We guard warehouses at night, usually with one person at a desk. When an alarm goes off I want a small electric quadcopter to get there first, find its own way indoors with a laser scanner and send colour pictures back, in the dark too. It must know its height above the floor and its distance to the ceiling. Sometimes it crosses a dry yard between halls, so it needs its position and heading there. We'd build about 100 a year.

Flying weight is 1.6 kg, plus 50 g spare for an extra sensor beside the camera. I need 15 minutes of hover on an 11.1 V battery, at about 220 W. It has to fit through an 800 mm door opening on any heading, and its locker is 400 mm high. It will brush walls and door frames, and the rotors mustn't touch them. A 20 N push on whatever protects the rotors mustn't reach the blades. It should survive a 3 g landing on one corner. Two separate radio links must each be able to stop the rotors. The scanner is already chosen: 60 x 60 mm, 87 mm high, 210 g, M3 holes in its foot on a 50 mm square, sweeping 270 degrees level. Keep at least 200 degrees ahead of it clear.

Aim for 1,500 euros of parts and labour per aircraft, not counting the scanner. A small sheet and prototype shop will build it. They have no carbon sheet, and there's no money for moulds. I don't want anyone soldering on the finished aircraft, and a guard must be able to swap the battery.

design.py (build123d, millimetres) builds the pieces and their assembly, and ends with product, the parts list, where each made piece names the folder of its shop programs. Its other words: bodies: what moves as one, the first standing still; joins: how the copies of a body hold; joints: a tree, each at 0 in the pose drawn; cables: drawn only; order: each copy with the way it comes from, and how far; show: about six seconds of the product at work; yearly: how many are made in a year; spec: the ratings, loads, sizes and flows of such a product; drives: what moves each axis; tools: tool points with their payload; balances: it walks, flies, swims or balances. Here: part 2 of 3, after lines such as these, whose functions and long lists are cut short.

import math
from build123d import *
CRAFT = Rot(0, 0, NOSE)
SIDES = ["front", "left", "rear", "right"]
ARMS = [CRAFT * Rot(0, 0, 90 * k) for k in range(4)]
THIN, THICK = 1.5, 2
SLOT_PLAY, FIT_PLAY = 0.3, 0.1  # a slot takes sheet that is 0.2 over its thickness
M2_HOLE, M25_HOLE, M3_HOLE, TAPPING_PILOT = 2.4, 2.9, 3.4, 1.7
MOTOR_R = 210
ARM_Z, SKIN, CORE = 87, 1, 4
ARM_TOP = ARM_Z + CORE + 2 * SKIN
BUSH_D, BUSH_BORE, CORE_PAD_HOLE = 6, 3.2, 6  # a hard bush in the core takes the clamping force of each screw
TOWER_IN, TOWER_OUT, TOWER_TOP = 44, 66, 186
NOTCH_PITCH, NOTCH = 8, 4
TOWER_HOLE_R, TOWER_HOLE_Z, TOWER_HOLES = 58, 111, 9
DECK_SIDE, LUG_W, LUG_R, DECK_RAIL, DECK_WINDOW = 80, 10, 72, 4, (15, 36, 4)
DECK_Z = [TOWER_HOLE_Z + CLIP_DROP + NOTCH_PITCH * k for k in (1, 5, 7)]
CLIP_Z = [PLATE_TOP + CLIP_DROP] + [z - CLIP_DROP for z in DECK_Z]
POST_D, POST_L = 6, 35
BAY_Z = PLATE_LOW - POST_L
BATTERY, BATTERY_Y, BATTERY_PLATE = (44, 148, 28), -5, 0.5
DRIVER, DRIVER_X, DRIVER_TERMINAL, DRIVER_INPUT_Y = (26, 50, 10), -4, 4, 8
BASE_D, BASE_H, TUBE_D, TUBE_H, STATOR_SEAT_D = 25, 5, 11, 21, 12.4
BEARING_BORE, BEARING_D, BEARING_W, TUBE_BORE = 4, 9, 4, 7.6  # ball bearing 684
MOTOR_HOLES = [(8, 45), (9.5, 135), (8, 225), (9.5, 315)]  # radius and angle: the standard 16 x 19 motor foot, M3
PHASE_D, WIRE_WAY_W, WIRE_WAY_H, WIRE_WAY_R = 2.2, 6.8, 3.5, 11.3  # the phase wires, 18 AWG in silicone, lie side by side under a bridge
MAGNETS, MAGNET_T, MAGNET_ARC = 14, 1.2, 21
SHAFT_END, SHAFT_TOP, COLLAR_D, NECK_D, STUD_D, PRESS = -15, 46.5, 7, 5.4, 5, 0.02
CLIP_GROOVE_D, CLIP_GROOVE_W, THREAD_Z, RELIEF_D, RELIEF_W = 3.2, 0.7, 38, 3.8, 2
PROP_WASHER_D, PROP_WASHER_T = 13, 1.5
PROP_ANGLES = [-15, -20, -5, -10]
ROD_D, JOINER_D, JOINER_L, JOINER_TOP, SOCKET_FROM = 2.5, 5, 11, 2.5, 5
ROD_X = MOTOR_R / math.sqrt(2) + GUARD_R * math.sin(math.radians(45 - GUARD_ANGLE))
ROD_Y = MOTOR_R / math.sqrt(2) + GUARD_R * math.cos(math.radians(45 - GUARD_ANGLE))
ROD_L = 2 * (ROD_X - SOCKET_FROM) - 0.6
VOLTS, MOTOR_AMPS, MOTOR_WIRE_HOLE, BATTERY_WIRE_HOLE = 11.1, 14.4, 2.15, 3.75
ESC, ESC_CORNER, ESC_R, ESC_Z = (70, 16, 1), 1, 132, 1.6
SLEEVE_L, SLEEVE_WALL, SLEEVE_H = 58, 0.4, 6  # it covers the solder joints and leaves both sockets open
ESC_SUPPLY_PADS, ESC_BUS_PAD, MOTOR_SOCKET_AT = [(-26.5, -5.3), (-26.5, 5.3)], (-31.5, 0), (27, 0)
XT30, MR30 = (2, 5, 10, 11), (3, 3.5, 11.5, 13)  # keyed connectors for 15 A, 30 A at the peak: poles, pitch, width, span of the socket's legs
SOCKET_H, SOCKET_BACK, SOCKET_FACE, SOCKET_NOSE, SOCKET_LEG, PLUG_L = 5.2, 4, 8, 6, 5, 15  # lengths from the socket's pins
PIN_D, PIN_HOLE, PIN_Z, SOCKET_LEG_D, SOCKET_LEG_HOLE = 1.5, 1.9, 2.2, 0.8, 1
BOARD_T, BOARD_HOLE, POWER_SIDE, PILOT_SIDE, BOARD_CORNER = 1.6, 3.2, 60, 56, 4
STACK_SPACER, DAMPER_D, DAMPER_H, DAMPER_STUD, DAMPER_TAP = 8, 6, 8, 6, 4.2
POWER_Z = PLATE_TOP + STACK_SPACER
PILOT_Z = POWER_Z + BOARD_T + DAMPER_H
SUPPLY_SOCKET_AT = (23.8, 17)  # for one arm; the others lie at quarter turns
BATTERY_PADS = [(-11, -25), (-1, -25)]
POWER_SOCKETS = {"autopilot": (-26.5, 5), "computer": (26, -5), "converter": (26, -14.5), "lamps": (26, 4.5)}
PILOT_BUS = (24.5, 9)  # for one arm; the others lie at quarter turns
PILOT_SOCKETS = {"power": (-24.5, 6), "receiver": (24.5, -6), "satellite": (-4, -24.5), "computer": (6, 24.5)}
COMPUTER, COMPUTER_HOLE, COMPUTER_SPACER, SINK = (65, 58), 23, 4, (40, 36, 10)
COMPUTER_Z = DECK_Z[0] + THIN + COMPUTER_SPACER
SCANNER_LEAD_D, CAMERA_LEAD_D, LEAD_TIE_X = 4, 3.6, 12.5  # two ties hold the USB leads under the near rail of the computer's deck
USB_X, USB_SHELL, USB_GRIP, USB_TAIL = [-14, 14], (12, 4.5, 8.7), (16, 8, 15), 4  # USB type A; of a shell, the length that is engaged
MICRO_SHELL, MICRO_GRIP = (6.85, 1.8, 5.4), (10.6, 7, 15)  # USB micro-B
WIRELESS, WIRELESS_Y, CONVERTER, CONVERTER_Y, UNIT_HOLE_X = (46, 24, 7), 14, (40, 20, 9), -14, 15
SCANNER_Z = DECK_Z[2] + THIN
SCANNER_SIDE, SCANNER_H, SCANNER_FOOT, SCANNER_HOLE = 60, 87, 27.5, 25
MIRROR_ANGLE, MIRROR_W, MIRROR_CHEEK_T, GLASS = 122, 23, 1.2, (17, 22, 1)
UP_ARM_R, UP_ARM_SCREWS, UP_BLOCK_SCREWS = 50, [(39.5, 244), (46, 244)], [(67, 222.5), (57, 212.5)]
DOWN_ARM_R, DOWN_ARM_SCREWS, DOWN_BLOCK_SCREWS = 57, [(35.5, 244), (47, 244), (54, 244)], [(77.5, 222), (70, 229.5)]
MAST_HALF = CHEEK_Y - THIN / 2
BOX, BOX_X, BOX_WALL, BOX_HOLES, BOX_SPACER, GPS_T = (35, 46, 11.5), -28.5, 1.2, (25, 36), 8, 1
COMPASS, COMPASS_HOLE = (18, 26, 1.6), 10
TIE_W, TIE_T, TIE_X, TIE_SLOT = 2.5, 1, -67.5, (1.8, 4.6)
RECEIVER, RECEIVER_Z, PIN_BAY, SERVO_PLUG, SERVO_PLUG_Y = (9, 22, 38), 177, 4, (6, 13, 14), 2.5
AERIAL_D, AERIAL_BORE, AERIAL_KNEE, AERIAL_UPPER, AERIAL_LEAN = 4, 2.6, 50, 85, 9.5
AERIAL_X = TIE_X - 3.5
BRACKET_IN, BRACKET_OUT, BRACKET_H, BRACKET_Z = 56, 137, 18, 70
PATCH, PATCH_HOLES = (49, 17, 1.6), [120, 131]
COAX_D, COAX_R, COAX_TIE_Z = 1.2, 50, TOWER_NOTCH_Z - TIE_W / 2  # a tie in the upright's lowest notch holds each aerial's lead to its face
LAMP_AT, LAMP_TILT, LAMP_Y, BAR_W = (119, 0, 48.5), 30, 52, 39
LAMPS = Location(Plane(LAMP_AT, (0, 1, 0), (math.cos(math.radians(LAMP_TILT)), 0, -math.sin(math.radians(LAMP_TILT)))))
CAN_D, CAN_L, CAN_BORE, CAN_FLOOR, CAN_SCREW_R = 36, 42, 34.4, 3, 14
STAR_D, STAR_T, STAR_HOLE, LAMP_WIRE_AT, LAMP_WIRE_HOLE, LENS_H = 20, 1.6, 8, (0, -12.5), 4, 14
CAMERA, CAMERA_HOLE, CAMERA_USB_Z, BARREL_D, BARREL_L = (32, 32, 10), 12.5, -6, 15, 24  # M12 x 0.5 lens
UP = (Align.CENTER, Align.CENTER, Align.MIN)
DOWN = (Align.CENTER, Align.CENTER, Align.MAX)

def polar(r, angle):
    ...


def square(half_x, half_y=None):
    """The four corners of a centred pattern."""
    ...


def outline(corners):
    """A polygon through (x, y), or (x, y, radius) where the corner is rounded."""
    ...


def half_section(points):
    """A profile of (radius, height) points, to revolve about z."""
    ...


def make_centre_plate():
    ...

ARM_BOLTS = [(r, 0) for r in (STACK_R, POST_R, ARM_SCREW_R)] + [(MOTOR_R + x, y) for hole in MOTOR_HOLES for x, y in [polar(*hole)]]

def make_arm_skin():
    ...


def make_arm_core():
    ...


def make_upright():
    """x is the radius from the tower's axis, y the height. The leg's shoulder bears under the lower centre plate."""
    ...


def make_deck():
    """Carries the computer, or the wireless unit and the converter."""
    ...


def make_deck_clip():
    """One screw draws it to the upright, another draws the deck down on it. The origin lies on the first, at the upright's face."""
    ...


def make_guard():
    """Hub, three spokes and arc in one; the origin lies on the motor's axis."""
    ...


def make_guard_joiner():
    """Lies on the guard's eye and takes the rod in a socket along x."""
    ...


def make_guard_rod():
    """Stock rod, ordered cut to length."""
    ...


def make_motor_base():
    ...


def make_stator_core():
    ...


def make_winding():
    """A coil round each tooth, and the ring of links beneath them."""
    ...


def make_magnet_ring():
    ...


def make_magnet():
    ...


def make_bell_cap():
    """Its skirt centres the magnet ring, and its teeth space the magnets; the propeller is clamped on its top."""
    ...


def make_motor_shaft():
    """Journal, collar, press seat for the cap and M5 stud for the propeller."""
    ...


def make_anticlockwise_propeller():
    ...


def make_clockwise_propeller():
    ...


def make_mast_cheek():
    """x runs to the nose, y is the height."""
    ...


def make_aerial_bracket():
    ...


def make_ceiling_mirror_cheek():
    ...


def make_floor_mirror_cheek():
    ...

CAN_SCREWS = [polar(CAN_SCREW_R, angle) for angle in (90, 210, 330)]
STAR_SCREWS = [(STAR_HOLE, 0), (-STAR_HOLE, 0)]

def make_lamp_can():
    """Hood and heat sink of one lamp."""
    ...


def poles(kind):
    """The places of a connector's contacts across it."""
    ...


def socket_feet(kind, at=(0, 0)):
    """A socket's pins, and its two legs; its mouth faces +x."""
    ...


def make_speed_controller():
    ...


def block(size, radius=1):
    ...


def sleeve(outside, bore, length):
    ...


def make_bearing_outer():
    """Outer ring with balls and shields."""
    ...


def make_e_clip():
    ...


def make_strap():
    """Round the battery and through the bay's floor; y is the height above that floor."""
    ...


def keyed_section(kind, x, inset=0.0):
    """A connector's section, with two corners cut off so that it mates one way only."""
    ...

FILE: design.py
def board_socket(kind, board_t):
    """It lies on the board, at z = 0, and its nose stands out over the edge."""
    pins, legs = socket_feet(kind)
    with BuildPart() as socket:
        extrude(keyed_section(kind, SOCKET_BACK), SOCKET_FACE - SOCKET_BACK, dir=(1, 0, 0))
        extrude(keyed_section(kind, SOCKET_FACE, 0.6), SOCKET_NOSE, dir=(1, 0, 0))
        with Locations((SOCKET_LEG, 0, 0)):
            Box(2, kind[3] + 0.4, 2, align=UP)
        with Locations(*[(SOCKET_BACK / 2, y, PIN_Z) for _, y in pins]):
            Box(SOCKET_BACK, PIN_D, PIN_D)
        for feet, d, top in ((pins, PIN_D, PIN_Z + PIN_D / 2), (legs, SOCKET_LEG_D, 2)):
            with Locations(*[(x, y, top) for x, y in feet]):
                Cylinder(d / 2, top + board_t + 1, align=DOWN)
    return socket.part


def lead_plug(kind):
    """As it sits on its socket, with grooves for the fingers."""
    with BuildPart() as plug:
        extrude(keyed_section(kind, SOCKET_FACE), PLUG_L, dir=(1, 0, 0))
        extrude(keyed_section(kind, SOCKET_FACE, 0.6 + PRESS / 2), SOCKET_NOSE + 0.5, dir=(1, 0, 0), mode=Mode.SUBTRACT)
        with Locations(*[(SOCKET_FACE + PLUG_L - 2 * k, 0, z) for k in (1, 2, 3) for z in (0, SOCKET_H)]):
            Box(0.8, kind[2], 0.6, mode=Mode.SUBTRACT)
    return plug.part


def make_esc_sleeve():
    with BuildPart() as cover:
        with BuildSketch(Plane.YZ):
            with Locations((0, SLEEVE_H / 2)):
                RectangleRounded(ESC[1] + 2 * SLEEVE_WALL, SLEEVE_H, SLEEVE_WALL)
                Rectangle(ESC[1], SLEEVE_H - 2 * SLEEVE_WALL, mode=Mode.SUBTRACT)
        extrude(amount=SLEEVE_L / 2, both=True)
    return cover.part


def make_damper():
    with BuildPart() as damper:
        r = DAMPER_D / 2
        revolve(half_section([(0, -DAMPER_STUD), (1.5, -DAMPER_STUD), (1.5, 0), (r, 0), (r, 1.5), (r - 0.6, 2.5), (r, 3.5), (r, DAMPER_H), (1.5, DAMPER_H),
                              (1.5, DAMPER_H - DAMPER_TAP), (0, DAMPER_H - DAMPER_TAP)]), Axis.Z)
    return damper.part


def usb_mouth(plane, shell=USB_SHELL):
    with BuildSketch(plane) as mouth:
        Rectangle(*shell[:2])
    return mouth.sketch


def make_computer():
    """Processor module on its carrier, with two USB sockets at the near edge and headers at the others."""
    with BuildPart() as computer:
        add(block((*COMPUTER, BOARD_T), 4))
        with Locations(*square(COMPUTER_HOLE)):
            Hole(M25_HOLE / 2)
        with Locations((0, 2, BOARD_T)):
            Box(SINK[0] - 4, SINK[1] - 4, 3, align=UP)
        with Locations(*[(x, 5 - COMPUTER[1] / 2, BOARD_T) for x in USB_X]):
            Box(13, 10, 6, align=UP)
        for x in USB_X:
            extrude(usb_mouth(Plane((x, -COMPUTER[1] / 2, BOARD_T + 3), (1, 0, 0), (0, 1, 0))), USB_SHELL[2], mode=Mode.SUBTRACT)
        with Locations((COMPUTER[0] / 2 - 3, 0, BOARD_T), (3 - COMPUTER[0] / 2, 0, BOARD_T)):
            Box(6, 30, 5, align=UP)
        with Locations((0, COMPUTER[1] / 2 - 3, BOARD_T)):
            Box(30, 6, 5, align=UP)
    return computer.part


def make_heat_sink():
    with BuildPart() as sink:
        Box(*SINK, align=UP)
        with Locations((0, 0, 2)), GridLocations(4.3, 1, 9, 1):
            Box(3.1, SINK[1], SINK[2], align=UP, mode=Mode.SUBTRACT)
    return sink.part


def usb_plug(shell, grip):
    """z = 0 is the socket's mouth."""
    with BuildPart() as plug:
        add(block(grip, 2))
        Box(shell[0], shell[1] + PRESS, shell[2], align=DOWN)
        with Locations((0, 0, grip[2])):
            Cone(3, 2.3, USB_TAIL, align=UP)
    return plug.part


def cased_unit(size):
    """A cased module with two M2.5 holes beneath."""
    with BuildPart() as unit:
        add(block(size, 2))
        chamfer(unit.faces().sort_by(Axis.Z)[-1].edges(), 0.6)
        with Locations((UNIT_HOLE_X, 0), (-UNIT_HOLE_X, 0)):
            Cylinder(2.5 / 2, 5.5, align=UP, mode=Mode.SUBTRACT)
    return unit.part


def make_lamp_driver():
    with BuildPart() as driver:
        add(block(DRIVER, 2))
        chamfer(driver.faces().sort_by(Axis.Z)[0].edges(), 1)
        with Locations((0, DRIVER[1] / 2, 1)):  # terminals: to the lamps at the end, from the supply at the side
            Box(DRIVER[0] - 8, 2 * DRIVER_TERMINAL, 6, align=UP)
        with Locations((DRIVER[0] / 2, DRIVER_INPUT_Y, 1)):
            Box(2 * DRIVER_TERMINAL, 12, 6, align=UP)
        with Locations((0, DRIVER[1] / 2 - 5, 0)), GridLocations(8, 1, 2, 1):  # capacitors
            Cylinder(3.2, 3, align=DOWN)
        with Locations((2, -6, 0)):  # choke
            Box(12, 12, 1.5, align=DOWN)
    return driver.part


def make_satellite_receiver():
    with BuildPart() as gps:
        add(block((BOX[0] - 2 * BOX_WALL - 0.6, BOX[1] - 2 * BOX_WALL - 0.6, GPS_T), 1.5))
        with Locations(*square(BOX_HOLES[0] / 2, BOX_HOLES[1] / 2)):
            Hole(M2_HOLE / 2)
        with Locations((0, 0, GPS_T)):  # patch aerial
            Box(25, 25, 4, align=UP)
        with Locations((4 - BOX[0] / 2 + BOX_WALL, -9, 0)):  # socket
            Box(7, 10, 5, align=DOWN)
    return gps.part


def make_compass():
    with BuildPart() as compass:
        add(block(COMPASS))
        with Locations((0, COMPASS_HOLE), (0, -COMPASS_HOLE)):
            Hole(M2_HOLE / 2)
        Box(4, 4, 1, align=DOWN)
        with Locations((2.5 - COMPASS[0] / 2, 0, 0)):
            Box(5, 8, 3, align=DOWN)
    return compass.part


def make_receiver():
    with BuildPart() as receiver:
        Box(*RECEIVER, align=UP)
        fillet(receiver.edges(), 1)
        with Locations((-RECEIVER[0] / 2, 0, 14)):  # recess for the label
            Box(0.6, RECEIVER[1] - 5, 15, mode=Mode.SUBTRACT)
        with Locations((-RECEIVER[0] / 2, -7, RECEIVER[2] - 7)):  # link lamp
            Sphere(1.2)
        with Locations((-RECEIVER[0] / 2, 4, RECEIVER[2] - 5)):  # bind switch
            Box(1.2, 5, 4, mode=Mode.SUBTRACT)
            Box(1.6, 4, 1.4)
        with Locations((0, SERVO_PLUG_Y, 0)):
            Box(SERVO_PLUG[0] - PRESS, SERVO_PLUG[1], PIN_BAY, align=UP, mode=Mode.SUBTRACT)
    return receiver.part


def make_aerial_tube():
    with BuildPart() as tube:
        with BuildLine(Plane.YZ):
            lean = polar(AERIAL_UPPER, 90 - AERIAL_LEAN)
            FilletPolyline((0, 0), (0, AERIAL_KNEE), (lean[0], AERIAL_KNEE + lean[1]), radius=60)
        with BuildSketch():
            Circle(AERIAL_D / 2)
            Circle(AERIAL_BORE / 2, mode=Mode.SUBTRACT)
        sweep()
    return tube.part


def make_flat_aerial():
    with BuildPart() as aerial:
        with Locations((BRACKET_OUT - PATCH[0] / 2, BRACKET_Z)):
            add(block(PATCH, 0.5))
        with Locations(*[(r, BRACKET_Z) for r in PATCH_HOLES]):
            Hole(M25_HOLE / 2)
    return aerial.part


def make_led_star():
    with BuildPart() as star:
        with BuildSketch():
            RegularPolygon(STAR_D / 2, 6, major_radius=False)
        extrude(amount=STAR_T)
        with Locations(*STAR_SCREWS):
            Hole(M2_HOLE / 2)
        with Locations((0, 0, STAR_T)):
            Box(5, 5, 1, align=UP)
            Sphere(2.2, arc_size1=0, align=UP)
    return star.part


def make_lamp_lens():
    """A collimator that stands round the LED; its rim is bonded in the can."""
    rim = CAN_BORE / 2 - FIT_PLAY
    with BuildPart() as lens:
        with BuildSketch(Plane.XZ):
            with BuildLine():
                Polyline((rim, LENS_H - 2), (rim, LENS_H), (0, LENS_H), (0, 6), (3.8, 6), (3.8, 0), (5, 0), (5, 2.5))
                ThreePointArc((5, 2.5), (11.6, 6.2), (rim, LENS_H - 2))
            make_face()
        revolve(axis=Axis.Z)
    return lens.part


def make_camera():
    """z = 0 is its front, which lies against the lamp bar."""
    with BuildPart() as camera:
        with Locations((0, 0, -CAMERA[2])):
            add(block(CAMERA, 3))
        with Locations(*square(CAMERA_HOLE)):
            Hole(M2_HOLE / 2)
        r = BARREL_D / 2
        revolve(half_section([(0, 0), (r, 0), (r, 10), (6, 10), (6, BARREL_L - 8), (r, BARREL_L - 8), (r, BARREL_L), (r - 1, BARREL_L), (r - 2.5, BARREL_L - 1.5),
                              (0, BARREL_L - 1.5)]), Axis.Z)
        extrude(usb_mouth(Plane((CAMERA[0] / 2, 0, CAMERA_USB_Z), (0, 1, 0), (-1, 0, 0)), MICRO_SHELL), MICRO_SHELL[2], mode=Mode.SUBTRACT)
    return camera.part


def make_camera_glass():
    with BuildPart() as glass:
        with BuildSketch(Plane.XZ):
            with BuildLine():
                Polyline((0, 1.2), (0, 0), (BARREL_D / 2 - 2.5, 0))
                TangentArc((0, 1.2), (BARREL_D / 2 - 2.5, 0), tangent=(1, 0))
            make_face()
        revolve(axis=Axis.Z)
    return glass.part


def cable_tie(bundle, head):
    """A tie drawn tight round a bundle of that outline, with its head at one point."""
    with BuildPart() as tie:
        with BuildSketch():
            add(outline(bundle))
            offset(amount=TIE_T)
        extrude(amount=TIE_W / 2, both=True)
        with Locations(head):
            Box(4, 4, 4.4)
        extrude(outline(bundle), 3, both=True, mode=Mode.SUBTRACT)
    return tie.part


def make_mast_tie(depth, reach):
    """Through a cheek's slot and round what lies inside its rear edge: x runs aft from the slot, y inward from the cheek's outer face."""
    return cable_tie([(0, 0), (depth, 0), (depth, THIN + reach), (0, THIN + reach)], (depth - 1, -2))


def make_rail_tie(width):
    """Round a deck's rail and the leads beneath it: x runs outward from the rail's inner edge, y up from its underside."""
    return cable_tie([(0, -SCANNER_LEAD_D), (width, -SCANNER_LEAD_D), (width, 0), (DECK_RAIL, THIN), (0, THIN)], (width + 2, -2))


def make_upright_tie():
    """Round an upright and the aerial's lead on its face, seated in a notch: x is the radius from the tower's axis."""
    seat, face = TOWER_OUT - NOTCH + TIE_W, THICK / 2
    lead = [(COAX_R + s * COAX_D / 2, -face - COAX_D) for s in (-1, 1)]
    return cable_tie([(TOWER_IN, face), (TOWER_IN, -face), *lead, (seat, -face), (seat, face)], (COAX_R, face + 2))


# ---------------------------------------------------------------- standard parts
def screw(d, length, head_d, head_h, key, dome=0.0):
    """key: across flats of its socket; 0 gives a cross recess."""
    with BuildPart() as bolt:
        rim = [(head_d / 2, head_h, dome)] if dome else [(head_d / 2, head_h - 0.2), (head_d / 2 - 0.2, head_h)]
        revolve(half_section([(0, -length), (0.38 * d, -length), (d / 2, 0.12 * d - length), (d / 2, 0), (head_d / 2, 0), *rim, (0, head_h)]), Axis.Z)
        with BuildSketch(Plane.XY.offset(head_h)):
            if key:
                RegularPolygon(key / 2, 6, major_radius=False)
            else:
                Rectangle(head_d / 2, 0.5)
                Rectangle(0.5, head_d / 2)
        extrude(amount=-0.55 * head_h, mode=Mode.SUBTRACT)
    return bolt.part


def button_m3(length):
    return screw(3, length, 5.7, 1.65, 2, 1.4)


def hexagon_m3(length):
    with BuildPart() as bolt:
        with BuildSketch():
            RegularPolygon(5.5 / 2, 6, major_radius=False)
        extrude(amount=2)
        Cylinder(3 / 2, length, align=DOWN)
        chamfer(bolt.edges().sort_by(Axis.Z)[0], 0.35)
    return bolt.part


def cap_m2(length):
    return screw(2, length, 3.8, 2, 1.5)


def pan_m25(length):
    return screw(2.5, length, 5, 2.1, 0, 1.1)


def tapping(length):
    return screw(2.2, length, 4.2, 1.8, 0, 0.8)


def make_set_screw():
    with BuildPart() as grub:
        Cylinder(3 / 2, 5, align=DOWN)
        chamfer(grub.edges().sort_by(Axis.Z)[0], 0.35)
        with BuildSketch():
            RegularPolygon(1.5 / 2, 6, major_radius=False)
        extrude(amount=-2, mode=Mode.SUBTRACT)
    return grub.part


def lock_nut(d, flats, height, collar):
    with BuildPart() as hexagon:
        with BuildSketch():
            RegularPolygon(flats / 2, 6, major_radius=False)
        extrude(amount=height)
        with Locations((0, 0, height)):
            Cone(0.47 * flats, 0.4 * flats, collar, align=UP)
        Hole(d / 2)
    return hexagon.part


# ---------------------------------------------------------------- places
FLIP = Rot(180, 0, 0)


def facing(point, way):
    """A screw, nut or plug at that point, with its head toward way."""
    return Location(Plane(point, z_dir=way))


def standing(y):
    """A plate drawn as (x, height), lying from y toward -y."""
    return Pos(0, y, 0) * Rot(90, 0, 0)


MOTORS = [arm * Pos(MOTOR_R, 0, ARM_TOP) for arm in ARMS]
BELLS = [Pos(motor.position) * Rot(0, 0, angle) for motor, angle in zip(MOTORS, PROP_ANGLES)]
ESCS = [arm * Pos(ESC_R, 0, ARM_TOP) for arm in ARMS]
QUARTERS = [Rot(0, 0, 90 * k) for k in range(4)]
MOTOR_SOCKETS = [esc * Pos(*MOTOR_SOCKET_AT, ESC_Z + ESC[2]) for esc in ESCS]
SUPPLY_SOCKET = Rot(0, 0, -45) * Pos(*SUPPLY_SOCKET_AT, POWER_Z + BOARD_T)  # in an arm's frame
CLIPS = [Pos(TOWER_HOLE_R, THICK / 2, z) * Rot(0, 180 * (z == CLIP_Z[0]), 0) for z in CLIP_Z]  # the lowest is turned over, on to the centre plate
JOINERS = [side * Pos(s * ROD_X, -ROD_Y, ARM_Z) * Rot(0, 0, 90 + 90 * s) for side in QUARTERS for s in (-1, 1)]
SCANNER = CRAFT * Pos(0, 0, SCANNER_Z)
UP_MIRROR, DOWN_MIRROR = CRAFT * Rot(0, 0, MIRROR_ANGLE), CRAFT * Rot(0, 0, -MIRROR_ANGLE)
TOP_BOX = CRAFT * Pos(BOX_X, 0, 0)
BAR = CRAFT * LAMPS
CANS = [BAR * Pos(s * LAMP_Y, 0, THIN) for s in (1, -1)]
SIDE_LEGS = [ARMS[1], ARMS[3]]
RECEIVER_AT = (TIE_X - TIE_T / 2 - RECEIVER[0] / 2, RECEIVER[1] / 2 - MAST_HALF, RECEIVER_Z)
RECEIVER_PLUG_AT = (RECEIVER_AT[0], RECEIVER_AT[1] + SERVO_PLUG_Y, RECEIVER_Z + PIN_BAY - SERVO_PLUG[2])
CAMERA_PLUG = BAR * Location(Plane((CAMERA[0] / 2, 0, CAMERA_USB_Z), (0, 1, 0), (1, 0, 0)))
COMPUTER_PLUGS = [Location(Plane((x, -COMPUTER[1] / 2, COMPUTER_Z + BOARD_T + 3), (1, 0, 0), (0, -1, 0))) for x in USB_X]


def mast_tie_at(side, z):
    """side: 1 on the left cheek, -1 on the right."""
    return CRAFT * Location(Plane((TIE_X - TIE_T / 2, side * (MAST_HALF + THIN), z), (-1, 0, 0), (0, 0, side)))


def rail_tie_at(x):
    return Location(Plane((x, DECK_RAIL - DECK_SIDE / 2, DECK_Z[0]), (0, -1, 0), (-1, 0, 0)))


def mirror_screws(mirror, holes):
    return [mirror * facing((r, s * (MIRROR_W / 2 + MIRROR_CHEEK_T), z), (0, s, 0)) for s in (1, -1) for r, z in holes]


# ---------------------------------------------------------------- the product
def copies(name, last, first=1):
    return [f"{name}-{k}" for k in range(first, last + 1)]


def share(name, k, each):
    """The copies of the k-th arm, side or lamp, counted from 0."""
    return copies(name, each * (k + 1), each * k + 1)


def point(place, p):
    return [round(v, 2) for v in (place * Pos(*p)).position]


def way(place, v):
    return [round(c, 4) for c in ((place * Pos(*v)).position - place.position).normalized()]


HERE, ABOVE, BELOW = Location(), [0, 0, 1], [0, 0, -1]


def put(names, source=None, travel=30):
    names = [names] if isinstance(names, str) else names
    return {"put": names, "from": source, "travel": travel} if source else {"put": names}


def cable(d, finish, place, points, start=None, end=None):
    """start and end: the way it runs there, if not toward its next point."""
    ways = [Vector(points[min(k + 1, len(points) - 1)]) - Vector(points[max(k - 1, 0)]) for k in range(len(points))]
    ways[0], ways[-1] = start or ways[0], end or ways[-1]
    return {"d": d, "finish": finish, "through": [["frame", point(place, p), way(place, tuple(w))] for p, w in zip(points, ways)]}


def ribbon(across, points, start, end, cores=None):
    """Cores side by side; a red and a black one unless others are given."""
    cores = cores or (RED, BLACK)
    return [cable(1.3, finish, HERE, [tuple(Vector(p) + across * 1.3 * (k - (len(cores) - 1) / 2)) for p in points], start, end) for k, finish in enumerate(cores)]


def made(material, finish, **more):
    return {"material": material, "finish": finish, **more}


def bought(name, material, finish, grams, **more):
    return {"bought": name, "material": material, "finish": finish, "grams": grams, **more}


def thread(d, pitch, start, end, male=False):
    return {"male": male, "d": d, "pitch": pitch, "from": list(start), "to": list(end)}


LAMINATE = made("phenolic laminate", "#26272b plastic")
NYLON = made("PA12", "#222226 plastic")
BLACK_METAL, ANODISED = "#1c1c20 paint", "#1c1c20 anodised"
ALLOY = made("aluminium 7075-T6", "#26272b anodised")
SCANNER_UNIT = "scanning laser rangefinder 30 m, 270 degrees, 40 scans/s, with its direct-drive mirror motor, 12 V 8 W, USB"
MOTOR_UNIT = "brushless outrunner motor 2212, 900 rpm/V, 11.1 V 160 W, foot 16 x 19, M5 shaft, with leads"
BATTERY_UNIT = "lithium polymer battery 3S 11.1 V 6 Ah 20C, with balance lead, thermistor and protection"
COMPUTER_UNIT = "single-board computer 58 x 65, 1.6 GHz, 1 GB, with heat sink, 9 to 14 V 7 W"
CAMERA_UNIT = "USB colour camera 752 x 480 with M12 lens, 5 V 1 W"
POWER_PAIR = "keyed battery connector 60 A, plug and socket"
TIE = bought("cable tie 2.5 x 100, nylon, 80 N", "pa66", "black plastic", 0.3, flexible=True)

PIECES = {
    "Centre plate": LAMINATE, "Arm skin": LAMINATE, "Arm core": made("spruce", "#2c2d33 paint"), "Upright": ALLOY, "Deck": LAMINATE, "Top deck": LAMINATE,
    "Bay floor": LAMINATE, "Guard": ALLOY, "Mast cheek": LAMINATE, "Mast brace": LAMINATE, "Shelf": LAMINATE, "Lamp bar": LAMINATE,
    "Aerial bracket": made("phenolic laminate", "#d5d8b4 plastic"),
    "Deck clip": NYLON, "Guard joiner": NYLON, "Top box": made("PA12", "#34353b plastic"), "Mirror carrier": NYLON, "Lamp hanger": NYLON,
    "Ceiling mirror block": NYLON, "Floor mirror block": made("PA12", "white plastic"),
    "Ceiling mirror cheek": made("aluminium 5052-H32", "aluminium"), "Floor mirror cheek": made("aluminium 5052-H32", "#eeeef2 paint"),
    "Lamp can": made("aluminium 6061-T6", ANODISED, threads=[thread(d, pitch, (*at, 0), (*at, CAN_FLOOR))
                                                                for d, pitch, holes in ((2.5, 0.45, CAN_SCREWS), (2, 0.4, STAR_SCREWS)) for at in holes]),
    "Power board": made("FR4", "#16181a plastic"), "Autopilot": made("FR4", "#16181a plastic"), "Speed controller": made("FR4", "#1d5a34 plastic"),
}
PIECES = {name: {"folder": name.lower().replace(" ", "_"), **entry} for name, entry in PIECES.items()} | {
    "Motor base": bought(MOTOR_UNIT, "aluminium", ANODISED, 6.3, threads=[thread(3, 0.5, (*polar(*hole), 0), (*polar(*hole), BASE_H)) for hole in MOTOR_HOLES]),
    "Stator core": bought(MOTOR_UNIT, "silicon steel", "steel", 13), "Stator winding": bought(MOTOR_UNIT, "copper", "copper", 9),
    "Bearing outer ring": bought(MOTOR_UNIT, "bearing steel", "steel", 0.7), "Bearing inner ring": bought(MOTOR_UNIT, "bearing steel", "steel", 0.3),
    "Motor shaft": bought(MOTOR_UNIT, "steel", "blackened steel", 7.5, threads=[thread(STUD_D, 0.8, (0, 0, THREAD_Z), (0, 0, SHAFT_TOP), True)]),
    "Bell cap": bought(MOTOR_UNIT, "aluminium", ANODISED, 5.8), "Magnet ring": bought(MOTOR_UNIT, "steel", BLACK_METAL, 8.7),
    "Magnet": bought(MOTOR_UNIT, "neodymium", "nickel", 0.48), "Shaft clip": bought(MOTOR_UNIT, "spring steel", "blackened steel", 0.1),
    "Set screw": bought(MOTOR_UNIT, "steel", "blackened steel", 0.2),
    **{f"{hand} propeller": bought(f"moulded model-aircraft propeller 10 x 4.7 inch, {hand.lower()}, bore 5", "PA6-GF30", "#b4b5ba plastic", 12) for hand in ("Clockwise", "Anticlockwise")},
    "Propeller washer": bought("aluminium propeller washer 13 x 5.2 x 1.5", "aluminium", "aluminium", 0.45), "Propeller nut": {"bought": "ISO7040 M5"},
    "Guard rod": bought(f"pultruded carbon-fibre rod {ROD_D} x {ROD_L:.1f}", "carbon fibre", "#26272b plastic", 2.2),
    "Motor socket": bought("keyed three-pole board socket MR30PW, 15 A", "pa66", "black plastic", 1.9), "Motor plug": bought("keyed three-pole plug MR30, 15 A", "pa66", "black plastic", 1.4),
    "Supply socket": bought("keyed two-pole board socket XT30PW, 15 A", "pa66", "black plastic", 1.4), "Supply plug": bought("keyed two-pole plug XT30, 15 A", "pa66", "black plastic", 1),
    "Receiver plug": bought("keyed servo plug, 2.54 mm pitch", "pa66", "#2a2a30 plastic", 0.8),
    "Battery": bought(BATTERY_UNIT, "lithium polymer", "#2e3036 plastic", 412), "Battery plate": bought(BATTERY_UNIT, "FR4", "#c4a818 plastic", 6),
    "Battery strap": bought("hook-and-loop strap 12 x 200", "fabric", "black fabric", 1.5, flexible=True),
    "Battery socket": bought(POWER_PAIR, "pa66", "#3f9aa0 plastic", 4), "Battery plug": bought(POWER_PAIR, "pa66", "black plastic", 4),
    "Lamp driver": bought("switched constant-current LED driver 9 to 14 V, 700 mA, 6 W, with enable input", "ABS", "#4a4c54 plastic", 16),
    "Controller sleeve": bought("adhesive-lined heat-shrink sleeve 16 x 58", "polyolefin", "#e4e4ea plastic", 1, flexible=True),
    "Core bush": bought("aluminium round spacer M3 x 4, plain, outside 6", "aluminium", "aluminium", 0.22),
    "Bay post": bought("aluminium round spacer M3 x 35, threaded, outside 6", "aluminium", "aluminium", 2, threads=[thread(3, 0.5, (0, 0, 0), (0, 0, POST_L))]),
    "Stack spacer": bought("aluminium round spacer M3 x 8, threaded, outside 6", "aluminium", "aluminium", 0.45, threads=[thread(3, 0.5, (0, 0, 0), (0, 0, STACK_SPACER))]),
    "Damper": bought("anti-vibration standoff M3 6 x 8, stud and tapped hole", "steel and rubber", "black rubber", 0.8,
                     threads=[thread(3, 0.5, (0, 0, 0), (0, 0, -DAMPER_STUD), True), thread(3, 0.5, (0, 0, DAMPER_H), (0, 0, DAMPER_H - DAMPER_TAP))]),
    "Computer spacer": bought("round spacer M2.5 x 4, bore 2.7, outside 5, nylon", "pa66", "white plastic", 0.1), "Box spacer": bought("round spacer M2.5 x 8, bore 2.7, outside 5, nylon", "pa66", "black plastic", 0.1),
    "Computer": bought(COMPUTER_UNIT, "FR4", "#1d4a30 plastic", 44), "Computer heat sink": bought(COMPUTER_UNIT, "aluminium", BLACK_METAL, 17),
    "Scanner plug": bought("moulded USB A plug, black", "PVC", "black plastic", 4), "Camera plug": bought("moulded USB A plug, white", "PVC", "white plastic", 4),
    "Micro plug": bought("moulded USB micro-B plug, white", "PVC", "white plastic", 2),
    "Wireless unit": bought("wireless LAN module 2.4 GHz, 5 V 1.5 W", "aluminium", "aluminium", 14, threads=[thread(2.5, 0.45, (x, 0, 0), (x, 0, 5.5)) for x in (UNIT_HOLE_X, -UNIT_HOLE_X)]),
    "Converter": bought("buck-boost converter 9 to 14 V in, 12 V 1.5 A out", "aluminium", BLACK_METAL, 14, threads=[thread(2.5, 0.45, (x, 0, 0), (x, 0, 5.5)) for x in (UNIT_HOLE_X, -UNIT_HOLE_X)]),
    "Scanner base": bought(SCANNER_UNIT, "aluminium", "#1e1e22 plastic", 145, threads=[thread(3, 0.5, (x, y, 0), (x, y, 6)) for x, y in square(SCANNER_HOLE)]),
    "Scanner window": bought(SCANNER_UNIT, "PC", "#17151a plastic", 10), "Scanner cap": bought(SCANNER_UNIT, "PC", "#e0681a plastic", 20),
    "Scanner drum": bought(SCANNER_UNIT, "PC", "aluminium", 35),
    "Mirror": bought("front-surface mirror 17 x 22 x 1", "glass", "chrome", 0.9),
    "Satellite receiver": bought("GPS receiver with patch aerial, 5 V 0.3 W", "FR4", "#6a5f45 plastic", 14),
    "Compass": bought("three-axis compass module, 5 V", "FR4", "#6a5f45 plastic", 2),
    "Radio receiver": bought("2.4 GHz radio-control receiver, 5 V 0.3 W", "ABS", "#2a2a30 plastic", 8),
    "Aerial tube": bought("aerial guide tube 4 x 135", "PP", "white plastic", 0.9, flexible=True),
    "Flat aerial": bought("flat aerial 2.4 GHz 49 x 17", "FR4", "#26262a plastic", 2.5),
    "Camera": bought(CAMERA_UNIT, "aluminium", BLACK_METAL, 24), "Camera glass": bought(CAMERA_UNIT, "glass", "clear", 0.2),
    "LED": bought("white power LED 3 V 2 W on a 20 mm aluminium star", "aluminium", "white paint", 1.6),
    "Lamp lens": bought("LED collimator lens 34 mm, 25 degrees", "acrylic", "clear", 7.9),
    **{name: TIE for name in ("Receiver tie", "Mast tie", "Scanner lead tie", "Aerial lead tie")}, "Camera lead tie": TIE | {"finish": "#c0281e plastic"},
    # Every nut has a nylon insert, and its screw stands two pitches out of one that is 3 high in M2 or 3.8 in M2.5; screws in tapped metal are set with removable thread lock
    **{name: {"bought": size, "finish": "blackened steel"} for size, names in {
        "ISO7380 M3x14": ["Arm screw", "Post screw", "Motor screw"], "ISO7380 M3x12": ["Stack screw"], "ISO10511 M3": ["Arm nut"],
        "TAPPING 2.2x6.5": ["Clip screw", "Deck screw"], "TAPPING 2.2x16": ["Root screw"], "ISO4762 M2x10": ["Joiner screw"], "ISO10511 M2": ["Joiner nut"],
        "ISO7045 M2.5x8": ["Aerial screw"], "ISO7045 M2.5x6": ["Unit screw"], "ISO7045 M2.5x5": ["Can screw"], "ISO10511 M2.5": ["Aerial nut"]}.items() for name in names},
    **{name: {"bought": size} for size, names in {
        "ISO7380 M3x6": ["Floor screw", "Scanner screw"], "ISO4017 M3x5": ["Autopilot screw"], "ISO7045 M2.5x12": ["Computer screw"], "ISO10511 M2.5": ["Computer nut"],
        "ISO4762 M2x12": ["Collar screw", "Hanger screw"], "ISO4762 M2x8": ["Bracket screw"], "ISO4762 M2x4": ["LED screw"],
        "ISO10511 M2": ["Collar nut", "Hanger nut", "Bracket nut"], "TAPPING 2.2x6.5": ["Mirror screw"],
        "TAPPING 2.2x16": ["Camera screw"]}.items() for name in names},
    # nothing magnetic beside the compass
    **{name: {"bought": size, "finish": "stainless steel"} for name, size in (("Compass screw", "ISO4762 M2x8"), ("Compass nut", "ISO10511 M2"), ("Box screw", "TAPPING 2.2x16"))},
}

PROPELLERS = ["Clockwise propeller-1", "Anticlockwise propeller-1", "Clockwise propeller-2", "Anticlockwise propeller-2"]
SPIN = [-1, 1, -1, 1]


def motor_stator(k):
    return [f"{name}-{k + 1}" for name in ("Motor base", "Stator core", "Stator winding")] + share("Bearing outer ring", k, 2)


def motor_bell(k):
    singles = ["Motor shaft", "Bell cap", "Set screw", "Magnet ring", "Shaft clip"]
    return [f"{name}-{k + 1}" for name in singles] + share("Magnet", k, MAGNETS) + share("Bearing inner ring", k, 2)


def rotor(k):
    return motor_bell(k) + [f"Propeller washer-{k + 1}", PROPELLERS[k], f"Propeller washer-{k + 5}", f"Propeller nut-{k + 1}"]


def arm_joins(k):
    n = k + 1
    return [*[[piece, f"Arm core-{n}", "glue"] for piece in share("Arm skin", k, 2) + share("Core bush", k, len(ARM_BOLTS))],
            [f"Motor socket-{n}", f"Speed controller-{n}", "solder"],
            [f"Speed controller-{n}", f"Controller sleeve-{n}", "glue"],
            [f"Controller sleeve-{n}", f"Arm skin-{2 * n}", "glue"],  # double-sided tape, which peels off for a change
            *[[f"Guard rod-{n}", joiner, "glue"] for joiner in share("Guard joiner", k, 2)]]


JOINS = [*[join for k in range(4) for join in arm_joins(k)],
         *[[cheek, other, "glue"] for cheek in copies("Mast cheek", 2) for other in ("Mast brace-1", "Shelf-1", "Top deck-1")],
         *[[socket, "Power board-1", "solder"] for socket in copies("Supply socket", 4)],
         ["Mirror carrier-1", "Scanner cap-1", "clamp"], ["Mirror-1", "Ceiling mirror block-1", "glue"], ["Mirror-2", "Floor mirror block-1", "glue"],
         *[[f"Lamp lens-{n}", f"Lamp can-{n}", "glue"] for n in (1, 2)],
         ["Lamp driver-1", "Bay floor-1", "glue"],  # double-sided tape
         *[[strap, "Battery-1", "tie"] for strap in copies("Battery strap", 2)], ["Computer heat sink-1", "Computer-1", "glue"],
         ["Battery plate-1", "Battery-1", "glue"], ["Camera glass-1", "Camera-1", "glue"],
         *[[tie, held, "tie"] for tie in copies("Receiver tie", 2) for held in ("Radio receiver-1", "Mast cheek-2")],
         *[[tie, held, "tie"] for tie in copies("Mast tie", 2) for held in ("Aerial tube-1", "Mast cheek-2")],
         *[[tie, "Mast cheek-1", "tie"] for tie in copies("Mast tie", 4, 3)], ["Scanner lead tie-1", "Deck-1", "tie"], ["Camera lead tie-1", "Deck-1", "tie"],
         ["Aerial lead tie-1", "Upright-2", "tie"], ["Aerial lead tie-2", "Upright-4", "tie"],
         # the sockets' springs hold the plugs, which pull out by hand
         ["Scanner plug-1", "Computer-1", "press"], ["Camera plug-1", "Computer-1", "press"], ["Micro plug-1", "Camera-1", "press"], ["Receiver plug-1", "Radio receiver-1", "press"],
         *[[f"{lead} plug-{n}", f"{lead} socket-{n}", "press"] for lead in ("Motor", "Supply") for n in range(1, 5)]]


def arm_steps(k):
    low, top = share("Arm skin", k, 2)
    return [{"group": f"{SIDES[k]} arm", "steps": [put(low), put(f"Arm core-{k + 1}", ABOVE), put(share("Core bush", k, len(ARM_BOLTS)), ABOVE), put(top, ABOVE)]},
            put(f"@{SIDES[k]} arm", ABOVE)]

def clip_steps(level):
    return [step for k, arm in enumerate(ARMS) for n in [4 * level + k + 1]
            for step in (put(f"Deck clip-{n}", way(arm, (0, 1, 0)), 10), put(f"Clip screw-{n}", way(arm, (0, -1, 0)), 10))]


def motor_steps(k):
    """A controller is given its socket, its supply leads, its program and its address on the bench, and is sleeved last. Nothing is soldered on the aircraft."""
    n, side, outward = k + 1, SIDES[k], way(ARMS[k], (1, 0, 0))
    return [{"group": f"{side} controller", "steps": [put(f"Speed controller-{n}"), put(f"Motor socket-{n}", ABOVE), put(f"Controller sleeve-{n}", way(ARMS[k], (-1, 0, 0)), 70)]},
            put(f"@{side} controller", ABOVE), put(f"Supply plug-{n}", way(ARMS[k] * SUPPLY_SOCKET, (1, 0, 0)), 10), put(f"Motor plug-{n}", outward, 10),
            put(motor_stator(k) + motor_bell(k), ABOVE), put(f"Guard-{n}", BELOW), put(share("Motor screw", k, 4), BELOW)]


def mirror_steps(name, glass, place, arm_screws, first):
    across, each = [way(place, (0, s, 0)) for s in (1, -1)], len(arm_screws) + 2
    screws = copies("Mirror screw", first + 2 * each - 1, first)
    return [{"group": f"{name} mirror", "steps": [put(f"{name} mirror block-1"), put(f"Mirror-{glass}", way(place, (-1, 0, 3 - 2 * glass)), 10)]},
            put(f"{name} mirror cheek-1", across[0], 10), put(screws[:each - 2], across[0], 10), put(f"@{name} mirror", across[1]), put(screws[each - 2:each], across[0], 10),
            put(f"{name} mirror cheek-2", across[1], 10), put(screws[each:], across[1], 10)]


def deck_steps(level, group, travel):
    return [*clip_steps(level), put(f"@{group}", ABOVE, travel), put(share("Deck screw", level - 1, 4), ABOVE, 10)]


def aerial_steps(k):
    out, back = way(SIDE_LEGS[k], (0, -1, 0)), way(SIDE_LEGS[k], (0, 1, 0))
    return [{"group": f"aerial {k + 1}", "steps": [put(f"Aerial bracket-{k + 1}"), put(f"Flat aerial-{k + 1}", out), put(share("Aerial screw", k, 2), out),
                                                   put(share("Aerial nut", k, 2), back)]},
            put(f"@aerial {k + 1}", out, 8), put(share("Bracket screw", k, 2), out, 8), put(share("Bracket nut", k, 2), back, 8)]


def rod_steps(k):
    first, second = share("Guard joiner", k, 2)
    return [{"group": f"rod {k + 1}", "steps": [put(f"Guard rod-{k + 1}"), put(first, way(QUARTERS[k], (-1, 0, 0))), put(second, way(QUARTERS[k], (1, 0, 0)))]},
            put(f"@rod {k + 1}", ABOVE), put(share("Joiner screw", k, 2), ABOVE), put(share("Joiner nut", k, 2), BELOW)]


LEFT, RIGHT, AHEAD, AFT = [way(CRAFT, v) for v in ((0, 1, 0), (0, -1, 0), (1, 0, 0), (-1, 0, 0))]
BEAM, BEHIND = way(BAR, (0, 0, 1)), way(BAR, (0, 0, -1))
MIRRORS = mirror_steps("Ceiling", 1, UP_MIRROR, UP_ARM_SCREWS, 1), mirror_steps("Floor", 2, DOWN_MIRROR, DOWN_ARM_SCREWS, 2 * len(UP_ARM_SCREWS + UP_BLOCK_SCREWS) + 1)
ORDER = [
    put("Centre plate-1"), *[step for k in range(4) for step in arm_steps(k)], put("Centre plate-2", ABOVE),
    put(copies("Arm screw", 4), ABOVE), put(copies("Arm nut", 4), BELOW), put(copies("Post screw", 4), ABOVE), put(copies("Bay post", 4), BELOW),
    put(copies("Upright", 4), BELOW, 110),  # the screws hold plates and arms in line, and are drawn tight once the uprights are in
    *clip_steps(0), put(copies("Root screw", 4), BELOW), put(copies("Stack spacer", 4), ABOVE), put(copies("Stack screw", 4), BELOW),
    {"group": "power board", "steps": [put("Power board-1"), put(copies("Supply socket", 4), ABOVE)]},  # with the battery socket's leads soldered on
    put("@power board", ABOVE, 100), put(copies("Damper", 4), ABOVE), put("Autopilot-1", ABOVE, 90), put(copies("Autopilot screw", 4), ABOVE),
    *[step for k in range(4) for step in motor_steps(k)],
    {"group": "computer deck", "steps": [put("Deck-1"), put(copies("Computer spacer", 4), ABOVE), put(["Computer-1", "Computer heat sink-1"], ABOVE),
                                         put(copies("Computer screw", 4), ABOVE), put(copies("Computer nut", 4), BELOW)]},
    *deck_steps(1, "computer deck", 75), put(["Scanner plug-1", "Camera plug-1"], [0, -1, 0], 20),
    {"group": "radio deck", "steps": [put("Deck-2"), put(["Wireless unit-1", "Converter-1"], ABOVE), put(copies("Unit screw", 4), BELOW)]},
    *deck_steps(2, "radio deck", 40),
    MIRRORS[0][0], MIRRORS[1][0], {"group": "mirrors", "steps": [put("Mirror carrier-1"), *MIRRORS[0][1:], *MIRRORS[1][1:]]},
    {"group": "top shelf", "steps": [put("Shelf-1"), put("Compass-1", BELOW), put(copies("Compass screw", 2), BELOW), put(copies("Compass nut", 2), ABOVE),
                                     put(copies("Box spacer", 4), ABOVE), put("Satellite receiver-1", ABOVE), put("Top box-1", ABOVE), put(copies("Box screw", 4), BELOW)]},
    {"group": "mast", "steps": [put("Mast cheek-2"), put("Mast brace-1", LEFT), put("@top shelf", LEFT), put("Mast cheek-1", LEFT), put("Radio receiver-1", AFT),
                                {"put": copies("Receiver tie", 2), "in_place": "tied"}, put("Aerial tube-1", AFT), {"put": copies("Mast tie", 4), "in_place": "tied"}]},
    # Top deck, scanner, mirrors and mast are one head, which lifts off the tower when its four screws are out
    {"group": "head", "steps": [put("Top deck-1"), put([f"Scanner {part}-1" for part in ("base", "window", "cap", "drum")], ABOVE), put(copies("Scanner screw", 4), BELOW),
                                put("@mirrors", ABOVE, 65), put("Collar screw-1", LEFT, 15), put("Collar nut-1", RIGHT, 10), put("@mast", AFT, 100)]},
    *deck_steps(3, "head", 35), put("Receiver plug-1", BELOW, 6), {"put": ["Scanner lead tie-1", "Camera lead tie-1"], "in_place": "tied"}, *aerial_steps(0), *aerial_steps(1),
    {"put": copies("Aerial lead tie", 2), "in_place": "tied"},
    {"group": "bay", "steps": [put("Bay floor-1"), put("Lamp driver-1", BELOW)]}, put("@bay", BELOW, 60), put(copies("Floor screw", 4), BELOW),
    {"group": "lamps", "steps": [put("Lamp bar-1"), put(copies("Lamp can", 2), BEAM), put(copies("Can screw", 6), BEHIND), put(copies("LED", 2), BEAM, 45),
                                 put(copies("LED screw", 4), BEAM, 45), put(copies("Lamp lens", 2), BEAM, 45), put(["Camera-1", "Camera glass-1"], BEHIND),
                                 put("Lamp hanger-1", BEHIND), put(copies("Camera screw", 4), BEAM), put("Micro plug-1", LEFT, 15)]},
    put("@lamps", AHEAD, 25), put(copies("Hanger screw", 2), LEFT, 15), put(copies("Hanger nut", 2), RIGHT, 10),
    *[step for k in range(4) for step in rod_steps(k)],
    put(copies("Propeller washer", 4), ABOVE), put(PROPELLERS, ABOVE), put(copies("Propeller washer", 8, 5), ABOVE), put(copies("Propeller nut", 4), ABOVE),  # before there is any power
    put(["Battery-1", "Battery plate-1"], [0, -1, 0], 130), {"put": copies("Battery strap", 2), "in_place": "threaded"},
    put(["Battery socket-1", "Battery plug-1"], AFT, 12),
]

#   11.1 V, 60 A peak and 20 A in hover: battery, by its plug and two 3.6 mm leads, to the power board. Pulling the plug isolates all.
#   11.1 V, 14.4 A peak each: power board, by a keyed plug and two 2.2 mm wires, to each speed controller; its motor's three phase wires end in a keyed plug.
#   11.1 V, by a red and a black core and a fuse of its own, to each of computer (1.1 A on an empty battery; 2 A fuse), converter (1 A; 2 A) and lamp driver (0.6 A; 1 A).
#   5 V, 0.5 A, made from the battery behind a fourth fuse, so that no short in the payload takes it away: power board to autopilot, which feeds radio receiver,
#   satellite receiver and compass.  12 V, 0.7 A: converter to scanner.
#   5 V by USB: computer to camera and wireless unit.  0.7 A constant: lamp driver through both LEDs in series.
# Signals: the autopilot commands each speed controller by a bus lead; the motors have no encoders or brakes. Scanner and camera reach the computer by USB,
#   the computer the autopilot by a serial lead, whose four-pole plug fits no socket that carries 5 V, and it switches the lamps by a lead to their driver.
#   The third core from the power board gives the battery's voltage, for the alarm. Either the radio receiver or the wireless link stops the rotors; there is no stop button.
BLACK, RED, WHITE, GREY = "black rubber", "#a02028 plastic", "white plastic", "#8c8c90 plastic"
X, Y, Z = Vector(1, 0, 0), Vector(0, 1, 0), Vector(0, 0, 1)
ON_POWER, ON_PILOT, ON_COMPUTER, ON_ESC = POWER_Z + BOARD_T + 1.2, PILOT_Z + BOARD_T + 1.2, COMPUTER_Z + BOARD_T + 2.5, ARM_TOP + ESC_Z + ESC[2] + 1.15
ON_DECK, UNDER_POWER = DECK_Z[1] + THIN + 4, POWER_Z - 1.8
WIRE_BEND_AT, WIRE_BEND_R = 15, 7.5  # the phase wires turn upward from so far before the motor's axis


def arm_cables(arm):
    """Supply and bus to the speed controller; phase wires from its plug, down on to the arm, under the motor's bridge and up to the winding."""
    plus, minus = [point(SUPPLY_SOCKET, (SOCKET_FACE + PLUG_L, y, SOCKET_H / 2)) for y in poles(XT30)]
    bus = point(Rot(0, 0, -45), (*PILOT_BUS, ON_PILOT))
    pads = [(ESC_R + x, y, ON_ESC) for x, y in (*ESC_SUPPLY_PADS, ESC_BUS_PAD)]
    plug, low = (ESC_R + MOTOR_SOCKET_AT[0] + SOCKET_FACE + PLUG_L, ARM_TOP + ESC_Z + ESC[2] + SOCKET_H / 2), ARM_TOP + PHASE_D / 2
    bend = [(MOTOR_R - WIRE_BEND_AT + x, low + WIRE_BEND_R + z) for angle in (-90, -63, -36, -10) for x, z in [polar(WIRE_BEND_R, angle)]]
    return [cable(2.2, RED, arm, [plus, (56, -27, 105), (70, -20, 101), (84, -8.5, 97.5), (98, pads[0][1], ON_ESC), pads[0]], X - Y, X),
            cable(2.2, BLACK, arm, [minus, (58, -22, 106.5), (69, -13, 103.5), (78, 0, 99), (88, 5.3, 97), (98, pads[1][1], ON_ESC), pads[1]], X - Y, X),
            cable(1.6, BLACK, arm, [bus, (30, -16, ON_PILOT), (41, -16, 113), (56, -9.5, 109), (72, -4, 105), (86, -0.5, 99.5), (95, 0, ON_ESC + 0.3), pads[2]], X - Y, X),
            *[cable(PHASE_D, BLACK, arm, [(plug[0], y, plug[1]), (plug[0] + 10, lane, low + 0.7), *[(x, lane, z) for x, z in bend]], X, X + 6 * Z)
              for y, lane in zip(poles(MR30), (-PHASE_D, 0, PHASE_D))]]


def aerial_lead(leg, upper, start):
    """From the wireless unit past the computer's deck, through the tie on the upright, and round the arm's edge to the aerial."""
    face = -(THICK + COAX_D) / 2 - FIT_PLAY
    tied = [(COAX_R, -8.5, 124.5), (COAX_R, -3.5, 116.5), (COAX_R, face, COAX_TIE_Z + TIE_W), (COAX_R, face, COAX_TIE_Z - TIE_W)]
    lower = [(51.5, -4, 100.5), (54.5, -9.5, 97.5), (59, -13.8, 93.5), (64, -14, 86.5), (71, -11, 79.5), (85, -7, 74), (105, -5.2, 73), (115, -4.7, 72)]
    return cable(COAX_D, GREY, leg, upper + tied + lower, start)


def lamp_entry(x):
    """Through the bar and the can's floor, and over to the LED's pad."""
    pad = THIN + CAN_FLOOR + STAR_T + 0.7
    return [point(LAMPS, (x, LAMP_WIRE_AT[1] + y, z)) for y, z in ((0.4, -3), (-0.9, 2.4), (0.3, pad - 1.2), (3.3, pad))]


BATTERY_END = BATTERY_Y - BATTERY[1] / 2
USB_END = -COMPUTER[1] / 2 - USB_GRIP[2] - USB_TAIL
CAMERA_END = point(CAMERA_PLUG, (0, 0, MICRO_GRIP[2] + USB_TAIL))
DRIVER_INPUT_X, DRIVER_Z = DRIVER_X + DRIVER[0] / 2 + DRIVER_TERMINAL, BAY_Z - THIN - DRIVER[2] + 4
RAIL_Y, UNDER_RAIL = DECK_RAIL - DECK_SIDE / 2 - SCANNER_LEAD_D / 2, DECK_Z[0] - SCANNER_LEAD_D / 2 - FIT_PLAY
TO_LED = Vector(way(LAMPS, (0, 1, 0)))
AERIAL_Y, AERIAL_Z = AERIAL_D / 2 - MAST_HALF, RECEIVER_Z + RECEIVER[2]
CABLES = [
    *[lead for arm in ARMS for lead in arm_cables(arm)],
    # battery to plug, socket to power board, balance lead
    *[cable(3.6, BLACK, HERE, [(-4, BATTERY_END, 70 + dz), (-10, -91.5, 73 + dz), (-22, -93, 80 + dz), (-33, -81, 88.5 + dz), (-40.9, -69.4, 91 + dz)], -Y, Y - X) for dz in (0, 4)],
    cable(3.6, RED, HERE, [(-38.8, -61.5, 80), (-27, -50, 85), (-18, -46, 93.5), (-11, -37, 98.5), (*BATTERY_PADS[0], UNDER_POWER)], X + Y, 4 * Y + Z),
    cable(3.6, BLACK, HERE, [(-38.8, -61.5, 76), (-25.5, -54.5, 80), (-9.5, -50, 90.5), (-1.5, -38, 98.5), (*BATTERY_PADS[1], UNDER_POWER)], X + Y, 4 * Y + Z),
    *[cable(1.4, WHITE, HERE, [(-14, BATTERY_END, 66 + dz), (-12, -86, 61 + dz), (-2, -89, 57 + dz), (9, -86, 58 + dz), (12, BATTERY_END, 62 + dz)], -Y, Y) for dz in (0, 1.5, 3, 4.5)],
    # power board to autopilot, computer, converter and lamp driver
    *ribbon(Y, [(*POWER_SOCKETS["autopilot"], ON_POWER), (-34.5, 5, 105.5), (-37.5, 5.5, 111.5), (-33, 6, 116.5), (*PILOT_SOCKETS["power"], ON_PILOT)], -X, X, (RED, BLACK, WHITE)),
    *ribbon(Y, [(*POWER_SOCKETS["computer"], ON_POWER), (36, -3, 106), (44, 0, 114), (45, 0, 126), (COMPUTER[0] / 2, -3, ON_COMPUTER)], X, -X),
    *ribbon(Y, [(*POWER_SOCKETS["converter"], ON_POWER), (38, -12, 106), (48, -13, 119), (47, -14, 150), (37, -14, ON_DECK), (CONVERTER[0] / 2, CONVERTER_Y, ON_DECK)], X, -X),
    *ribbon(Y, [(*POWER_SOCKETS["lamps"], ON_POWER), (35, 4.5, 104), (41.5, 4.5, 95), (42, 6, 75), (40, 8, 52), (29, 9.5, DRIVER_Z), (DRIVER_INPUT_X, DRIVER_INPUT_Y + 2, DRIVER_Z)], X, -X),
    # autopilot to computer, computer to lamp driver and wireless unit, converter to scanner
    cable(1.6, GREY, HERE, [(*PILOT_SOCKETS["computer"], ON_PILOT), (6, 35, 115.5), (6, 44.5, 124), (6, 38, 133), (6, COMPUTER[1] / 2, ON_COMPUTER)], Y, -Y),
    cable(1.2, GREY, HERE, [(COMPUTER[0] / 2, 5, ON_COMPUTER), (43, 5, 130), (47, 5, 118), (44.5, 3, 96), (42.5, 2.5, 75), (40, 4, 52), (29, 5.5, DRIVER_Z),
                            (DRIVER_INPUT_X, DRIVER_INPUT_Y - 2, DRIVER_Z)], X, -X),
    cable(2.5, BLACK, HERE, [(-COMPUTER[0] / 2, 8, ON_COMPUTER), (-45, 10, 139), (-46, 12, 153), (-36, 14, ON_DECK), (-WIRELESS[0] / 2, WIRELESS_Y, ON_DECK)], -X, X),
    *ribbon(Z, [(-CONVERTER[0] / 2, CONVERTER_Y, ON_DECK), (-28, -9, 161), (-25, -1, 162), (-16, -1, 166), (-6, -1, SCANNER_Z)], -X, X + Z),
    # scanner's and camera's USB leads: each makes a loop outside the tower and is tied to the deck's rail, which keeps the loop out of the propellers' discs
    cable(SCANNER_LEAD_D, BLACK, HERE, [(USB_X[0], USB_END, ON_COMPUTER + 0.5), (-19.5, -63.5, 132.5), (-28, -69, 124), (-34, -63, 115), (-33.5, -51, 112), (-26, -41, 117),
                                        *[(x, RAIL_Y, UNDER_RAIL) for x in (-15, -9, 9, 15)],
                                        (28.5, -42.5, 122), (36, -49, 131.5), (32, -50.5, 147), (20, -40.5, 159), (13, -31.5, 165), (9, -24.5, 168), (4, -10, SCANNER_Z - 0.5)], -Y, 2 * Y + Z),
    cable(CAMERA_LEAD_D, WHITE, HERE, [(USB_X[1], USB_END, ON_COMPUTER + 0.5), (10, -58, 132.5), (0.5, -65, 130), (-18.5, -69.5, 125), (-29, -60.5, 121.5), (-27.5, -48.5, 120.5),
                                       *[(x, RAIL_Y - SCANNER_LEAD_D, UNDER_RAIL) for x in (-17, -9)],
                                       (-1.5, -45, 117.5), (3.5, -47.5, 108.5), (7, -43.5, 101), (7.5, -34.5, 97), (0.5, -12.5, 97.5), (-15, 1, 97.5), (-36, 8.5, 97.5),
                                       (-53.5, 15.5, 84), (-69, 24, 67), (-84, 30, 57), (-101.5, 32, 53.5), (-109.5, 43, 52), CAMERA_END], -Y, Vector(RIGHT)),
    # top box and compass, down the left cheek to the autopilot; radio receiver to the autopilot, and its aerial in the tube
    cable(4, BLACK, CRAFT, [(-44.8, -9, 287), (-59, -4.5, 287), (-68, 10, 281), (-71, 29, 262), (-71, 32.8, 240), (-71, 33.1, 215), (-71, 33.1, 195), (-69, 32.5, 163), (-59.5, 37.5, 138.5),
                            (-46.5, 29.5, 121), (-32.5, 25.5, 115.5), (-21, 24, 115.5), point(CRAFT.inverse(), (*PILOT_SOCKETS["satellite"], ON_PILOT + 0.9))], -X, X - Y),
    cable(1.6, BLACK, CRAFT, [(BOX_X - COMPASS[0] / 2, 0, 277), (-51.5, 2.5, 273.5), (-58, 0.5, 279), (-55, -1, 286), (-44.8, -5, 286)], -X, X),
    cable(2.4, BLACK, CRAFT, [RECEIVER_PLUG_AT, (-69.5, -23, 155), (-57, -27, 139), (-41.5, -29.5, 122), (-29, -25.5, 116),
                              point(CRAFT.inverse(), (*PILOT_SOCKETS["receiver"], ON_PILOT + 0.1))], -Z, X + Y),
    cable(1.2, GREY, CRAFT, [(AERIAL_X, AERIAL_Y + y, AERIAL_Z + AERIAL_KNEE + z)
                             for y, z in ((0, -AERIAL_KNEE), (0, -10), (0, -4), *[polar(run, 90 - AERIAL_LEAN) for run in (4, 10, AERIAL_UPPER - 2)])]),
    # wireless unit to the side aerials: the ties leave neither span long enough to reach a propeller
    aerial_lead(SIDE_LEGS[1], [(26.2, -6.4, ON_DECK), (30, -11.5, 157), (34, -15, 149), (44, -14.5, 135)], X - Y),
    aerial_lead(SIDE_LEGS[0], [(2.5, -30, ON_DECK), (14, -37, 164), (27, -38, 160), (42, -23.5, 140)], X - Y),
    # lamp driver through both lamps
    cable(1.2, RED, CRAFT, [(21.5, -19, DRIVER_Z), (34, -35, 41), (70, -44, 44), (100, -51, 46), *lamp_entry(-LAMP_Y - 0.7)], X - Y, TO_LED),
    cable(1.2, RED, CRAFT, [*lamp_entry(0.7 - LAMP_Y)[::-1], *[point(LAMPS, p) for p in ((-45, -13, -12), (-31, -25, -13), (-12, -34, -10), (16, -24, -12), (44, -12, -12))],
                            *lamp_entry(LAMP_Y - 0.7)], -TO_LED, TO_LED),
    cable(1.2, BLACK, CRAFT, [(25, -15.5, DRIVER_Z), (36, -18, 42), (45, 0, 41), (62, 26, 42), (98, 50, 46), *lamp_entry(LAMP_Y + 0.7)], X - Y, TO_LED),
]


def flight(turns, seconds):
    """Turns of each rotor so far, in its own direction; the scanner's drum runs on steadily."""
    move = {f"{side} rotor": 360 * spin * n for side, spin, n in zip(SIDES, SPIN, turns)}
    return {"move": {**move, "scanner": 90 * sum(turns) / 2}, "seconds": seconds, "steady": True}


product = {
    "name": "Security quadcopter",
    "yearly": 100,
    "pieces": PIECES,
    "bodies": {"frame": ["Centre plate-1"], **{f"{side} rotor": rotor(k) for k, side in enumerate(SIDES)}, "scanner drum": ["Scanner drum-1"]},
    "joins": JOINS,
    "joints": [*[{"name": f"{side} rotor", "type": "hinge", "on": "frame", "moves": f"{side} rotor", "at": point(motor, (0, 0, TUBE_H / 2)), "axis": ABOVE}
                 for side, motor in zip(SIDES, MOTORS)],
               {"name": "scanner", "type": "hinge", "on": "frame", "moves": "scanner drum", "at": [0, 0, SCANNER_Z + 14], "axis": ABOVE}],
    # 900 rpm/V gives 0.0106 N m an ampere: 9.5 A steadily, 14.4 A at the peak
    "drives": [*[{"joint": f"{side} rotor", "by": [f"Stator core-{k + 1}", f"Magnet ring-{k + 1}"], "rated": 0.1, "peak": 0.15, "speed": 8000 * 6} for k, side in enumerate(SIDES)],
               {"joint": "scanner", "by": ["Scanner base-1", "Scanner drum-1"], "rated": 0.005, "peak": 0.01, "speed": 2400 * 6}],
    "tools": [{"on": "Camera-1", "at": point(BAR, (0, 0, BARREL_L)), "payload_kg": 0.05}],
    "balances": True,
    "cables": CABLES,
    "order": ORDER,
    "show": [flight((1, 1, 1, 1), 1), {"light": True, "seconds": 0.3}, flight((4, 4, 4, 4), 1.2), flight((6, 7, 8, 7), 1.2), flight((10, 9, 12, 9), 1.2), flight((13, 12, 15, 12), 1.2)],
    "spec": {"grams": 1600, "volts": VOLTS, "watts": 220, "run_hours": 0.25,
             "loads": [{"on": f"Motor base-{k + 1}", "newtons": 9, "way": ABOVE, "at": point(motor, (0, 0, 0))} for k, motor in enumerate(MOTORS)]},
}

if __name__ == "__main__":
    plate, skin, core, upright, deck, clip = make_centre_plate(), make_arm_skin(), make_arm_core(), make_upright(), make_deck(), make_deck_clip()
    guard, joiner, rod = make_guard(), make_guard_joiner(), make_guard_rod()
    base, stator, winding, ring, magnet = make_motor_base(), make_stator_core(), make_winding(), make_magnet_ring(), make_magnet()
    cap, shaft, grub, e_clip = make_bell_cap(), make_motor_shaft(), make_set_screw(), make_e_clip()
    outer_ring, inner_ring = make_bearing_outer(), sleeve(5.6, BEARING_BORE, BEARING_W)
    prop_cw, prop_ccw, prop_washer, prop_nut = make_clockwise_propeller(), make_anticlockwise_propeller(), sleeve(PROP_WASHER_D, 5.2, PROP_WASHER_T), lock_nut(5, 8, 4.7, 1.5)
    esc, esc_sleeve, bush = make_speed_controller(), make_esc_sleeve(), sleeve(BUSH_D, BUSH_BORE, CORE)
    motor_socket, motor_plug, supply_socket, supply_plug = board_socket(MR30, ESC[2]), lead_plug(MR30), board_socket(XT30, BOARD_T), lead_plug(XT30)
    post, stack_spacer, computer_spacer, box_spacer = sleeve(POST_D, 3, POST_L), sleeve(6, 3, STACK_SPACER), sleeve(5, 2.7, COMPUTER_SPACER), sleeve(5, 2.7, BOX_SPACER)
    damper, strap, type_a, cheek, glass = make_damper(), make_strap(), usb_plug(USB_SHELL, USB_GRIP), make_mast_cheek(), block(GLASS, 0.3)
    up_cheek, down_cheek, bracket, aerial = make_ceiling_mirror_cheek(), make_floor_mirror_cheek(), make_aerial_bracket(), make_flat_aerial()
    can, star, lens = make_lamp_can(), make_led_star(), make_lamp_lens()
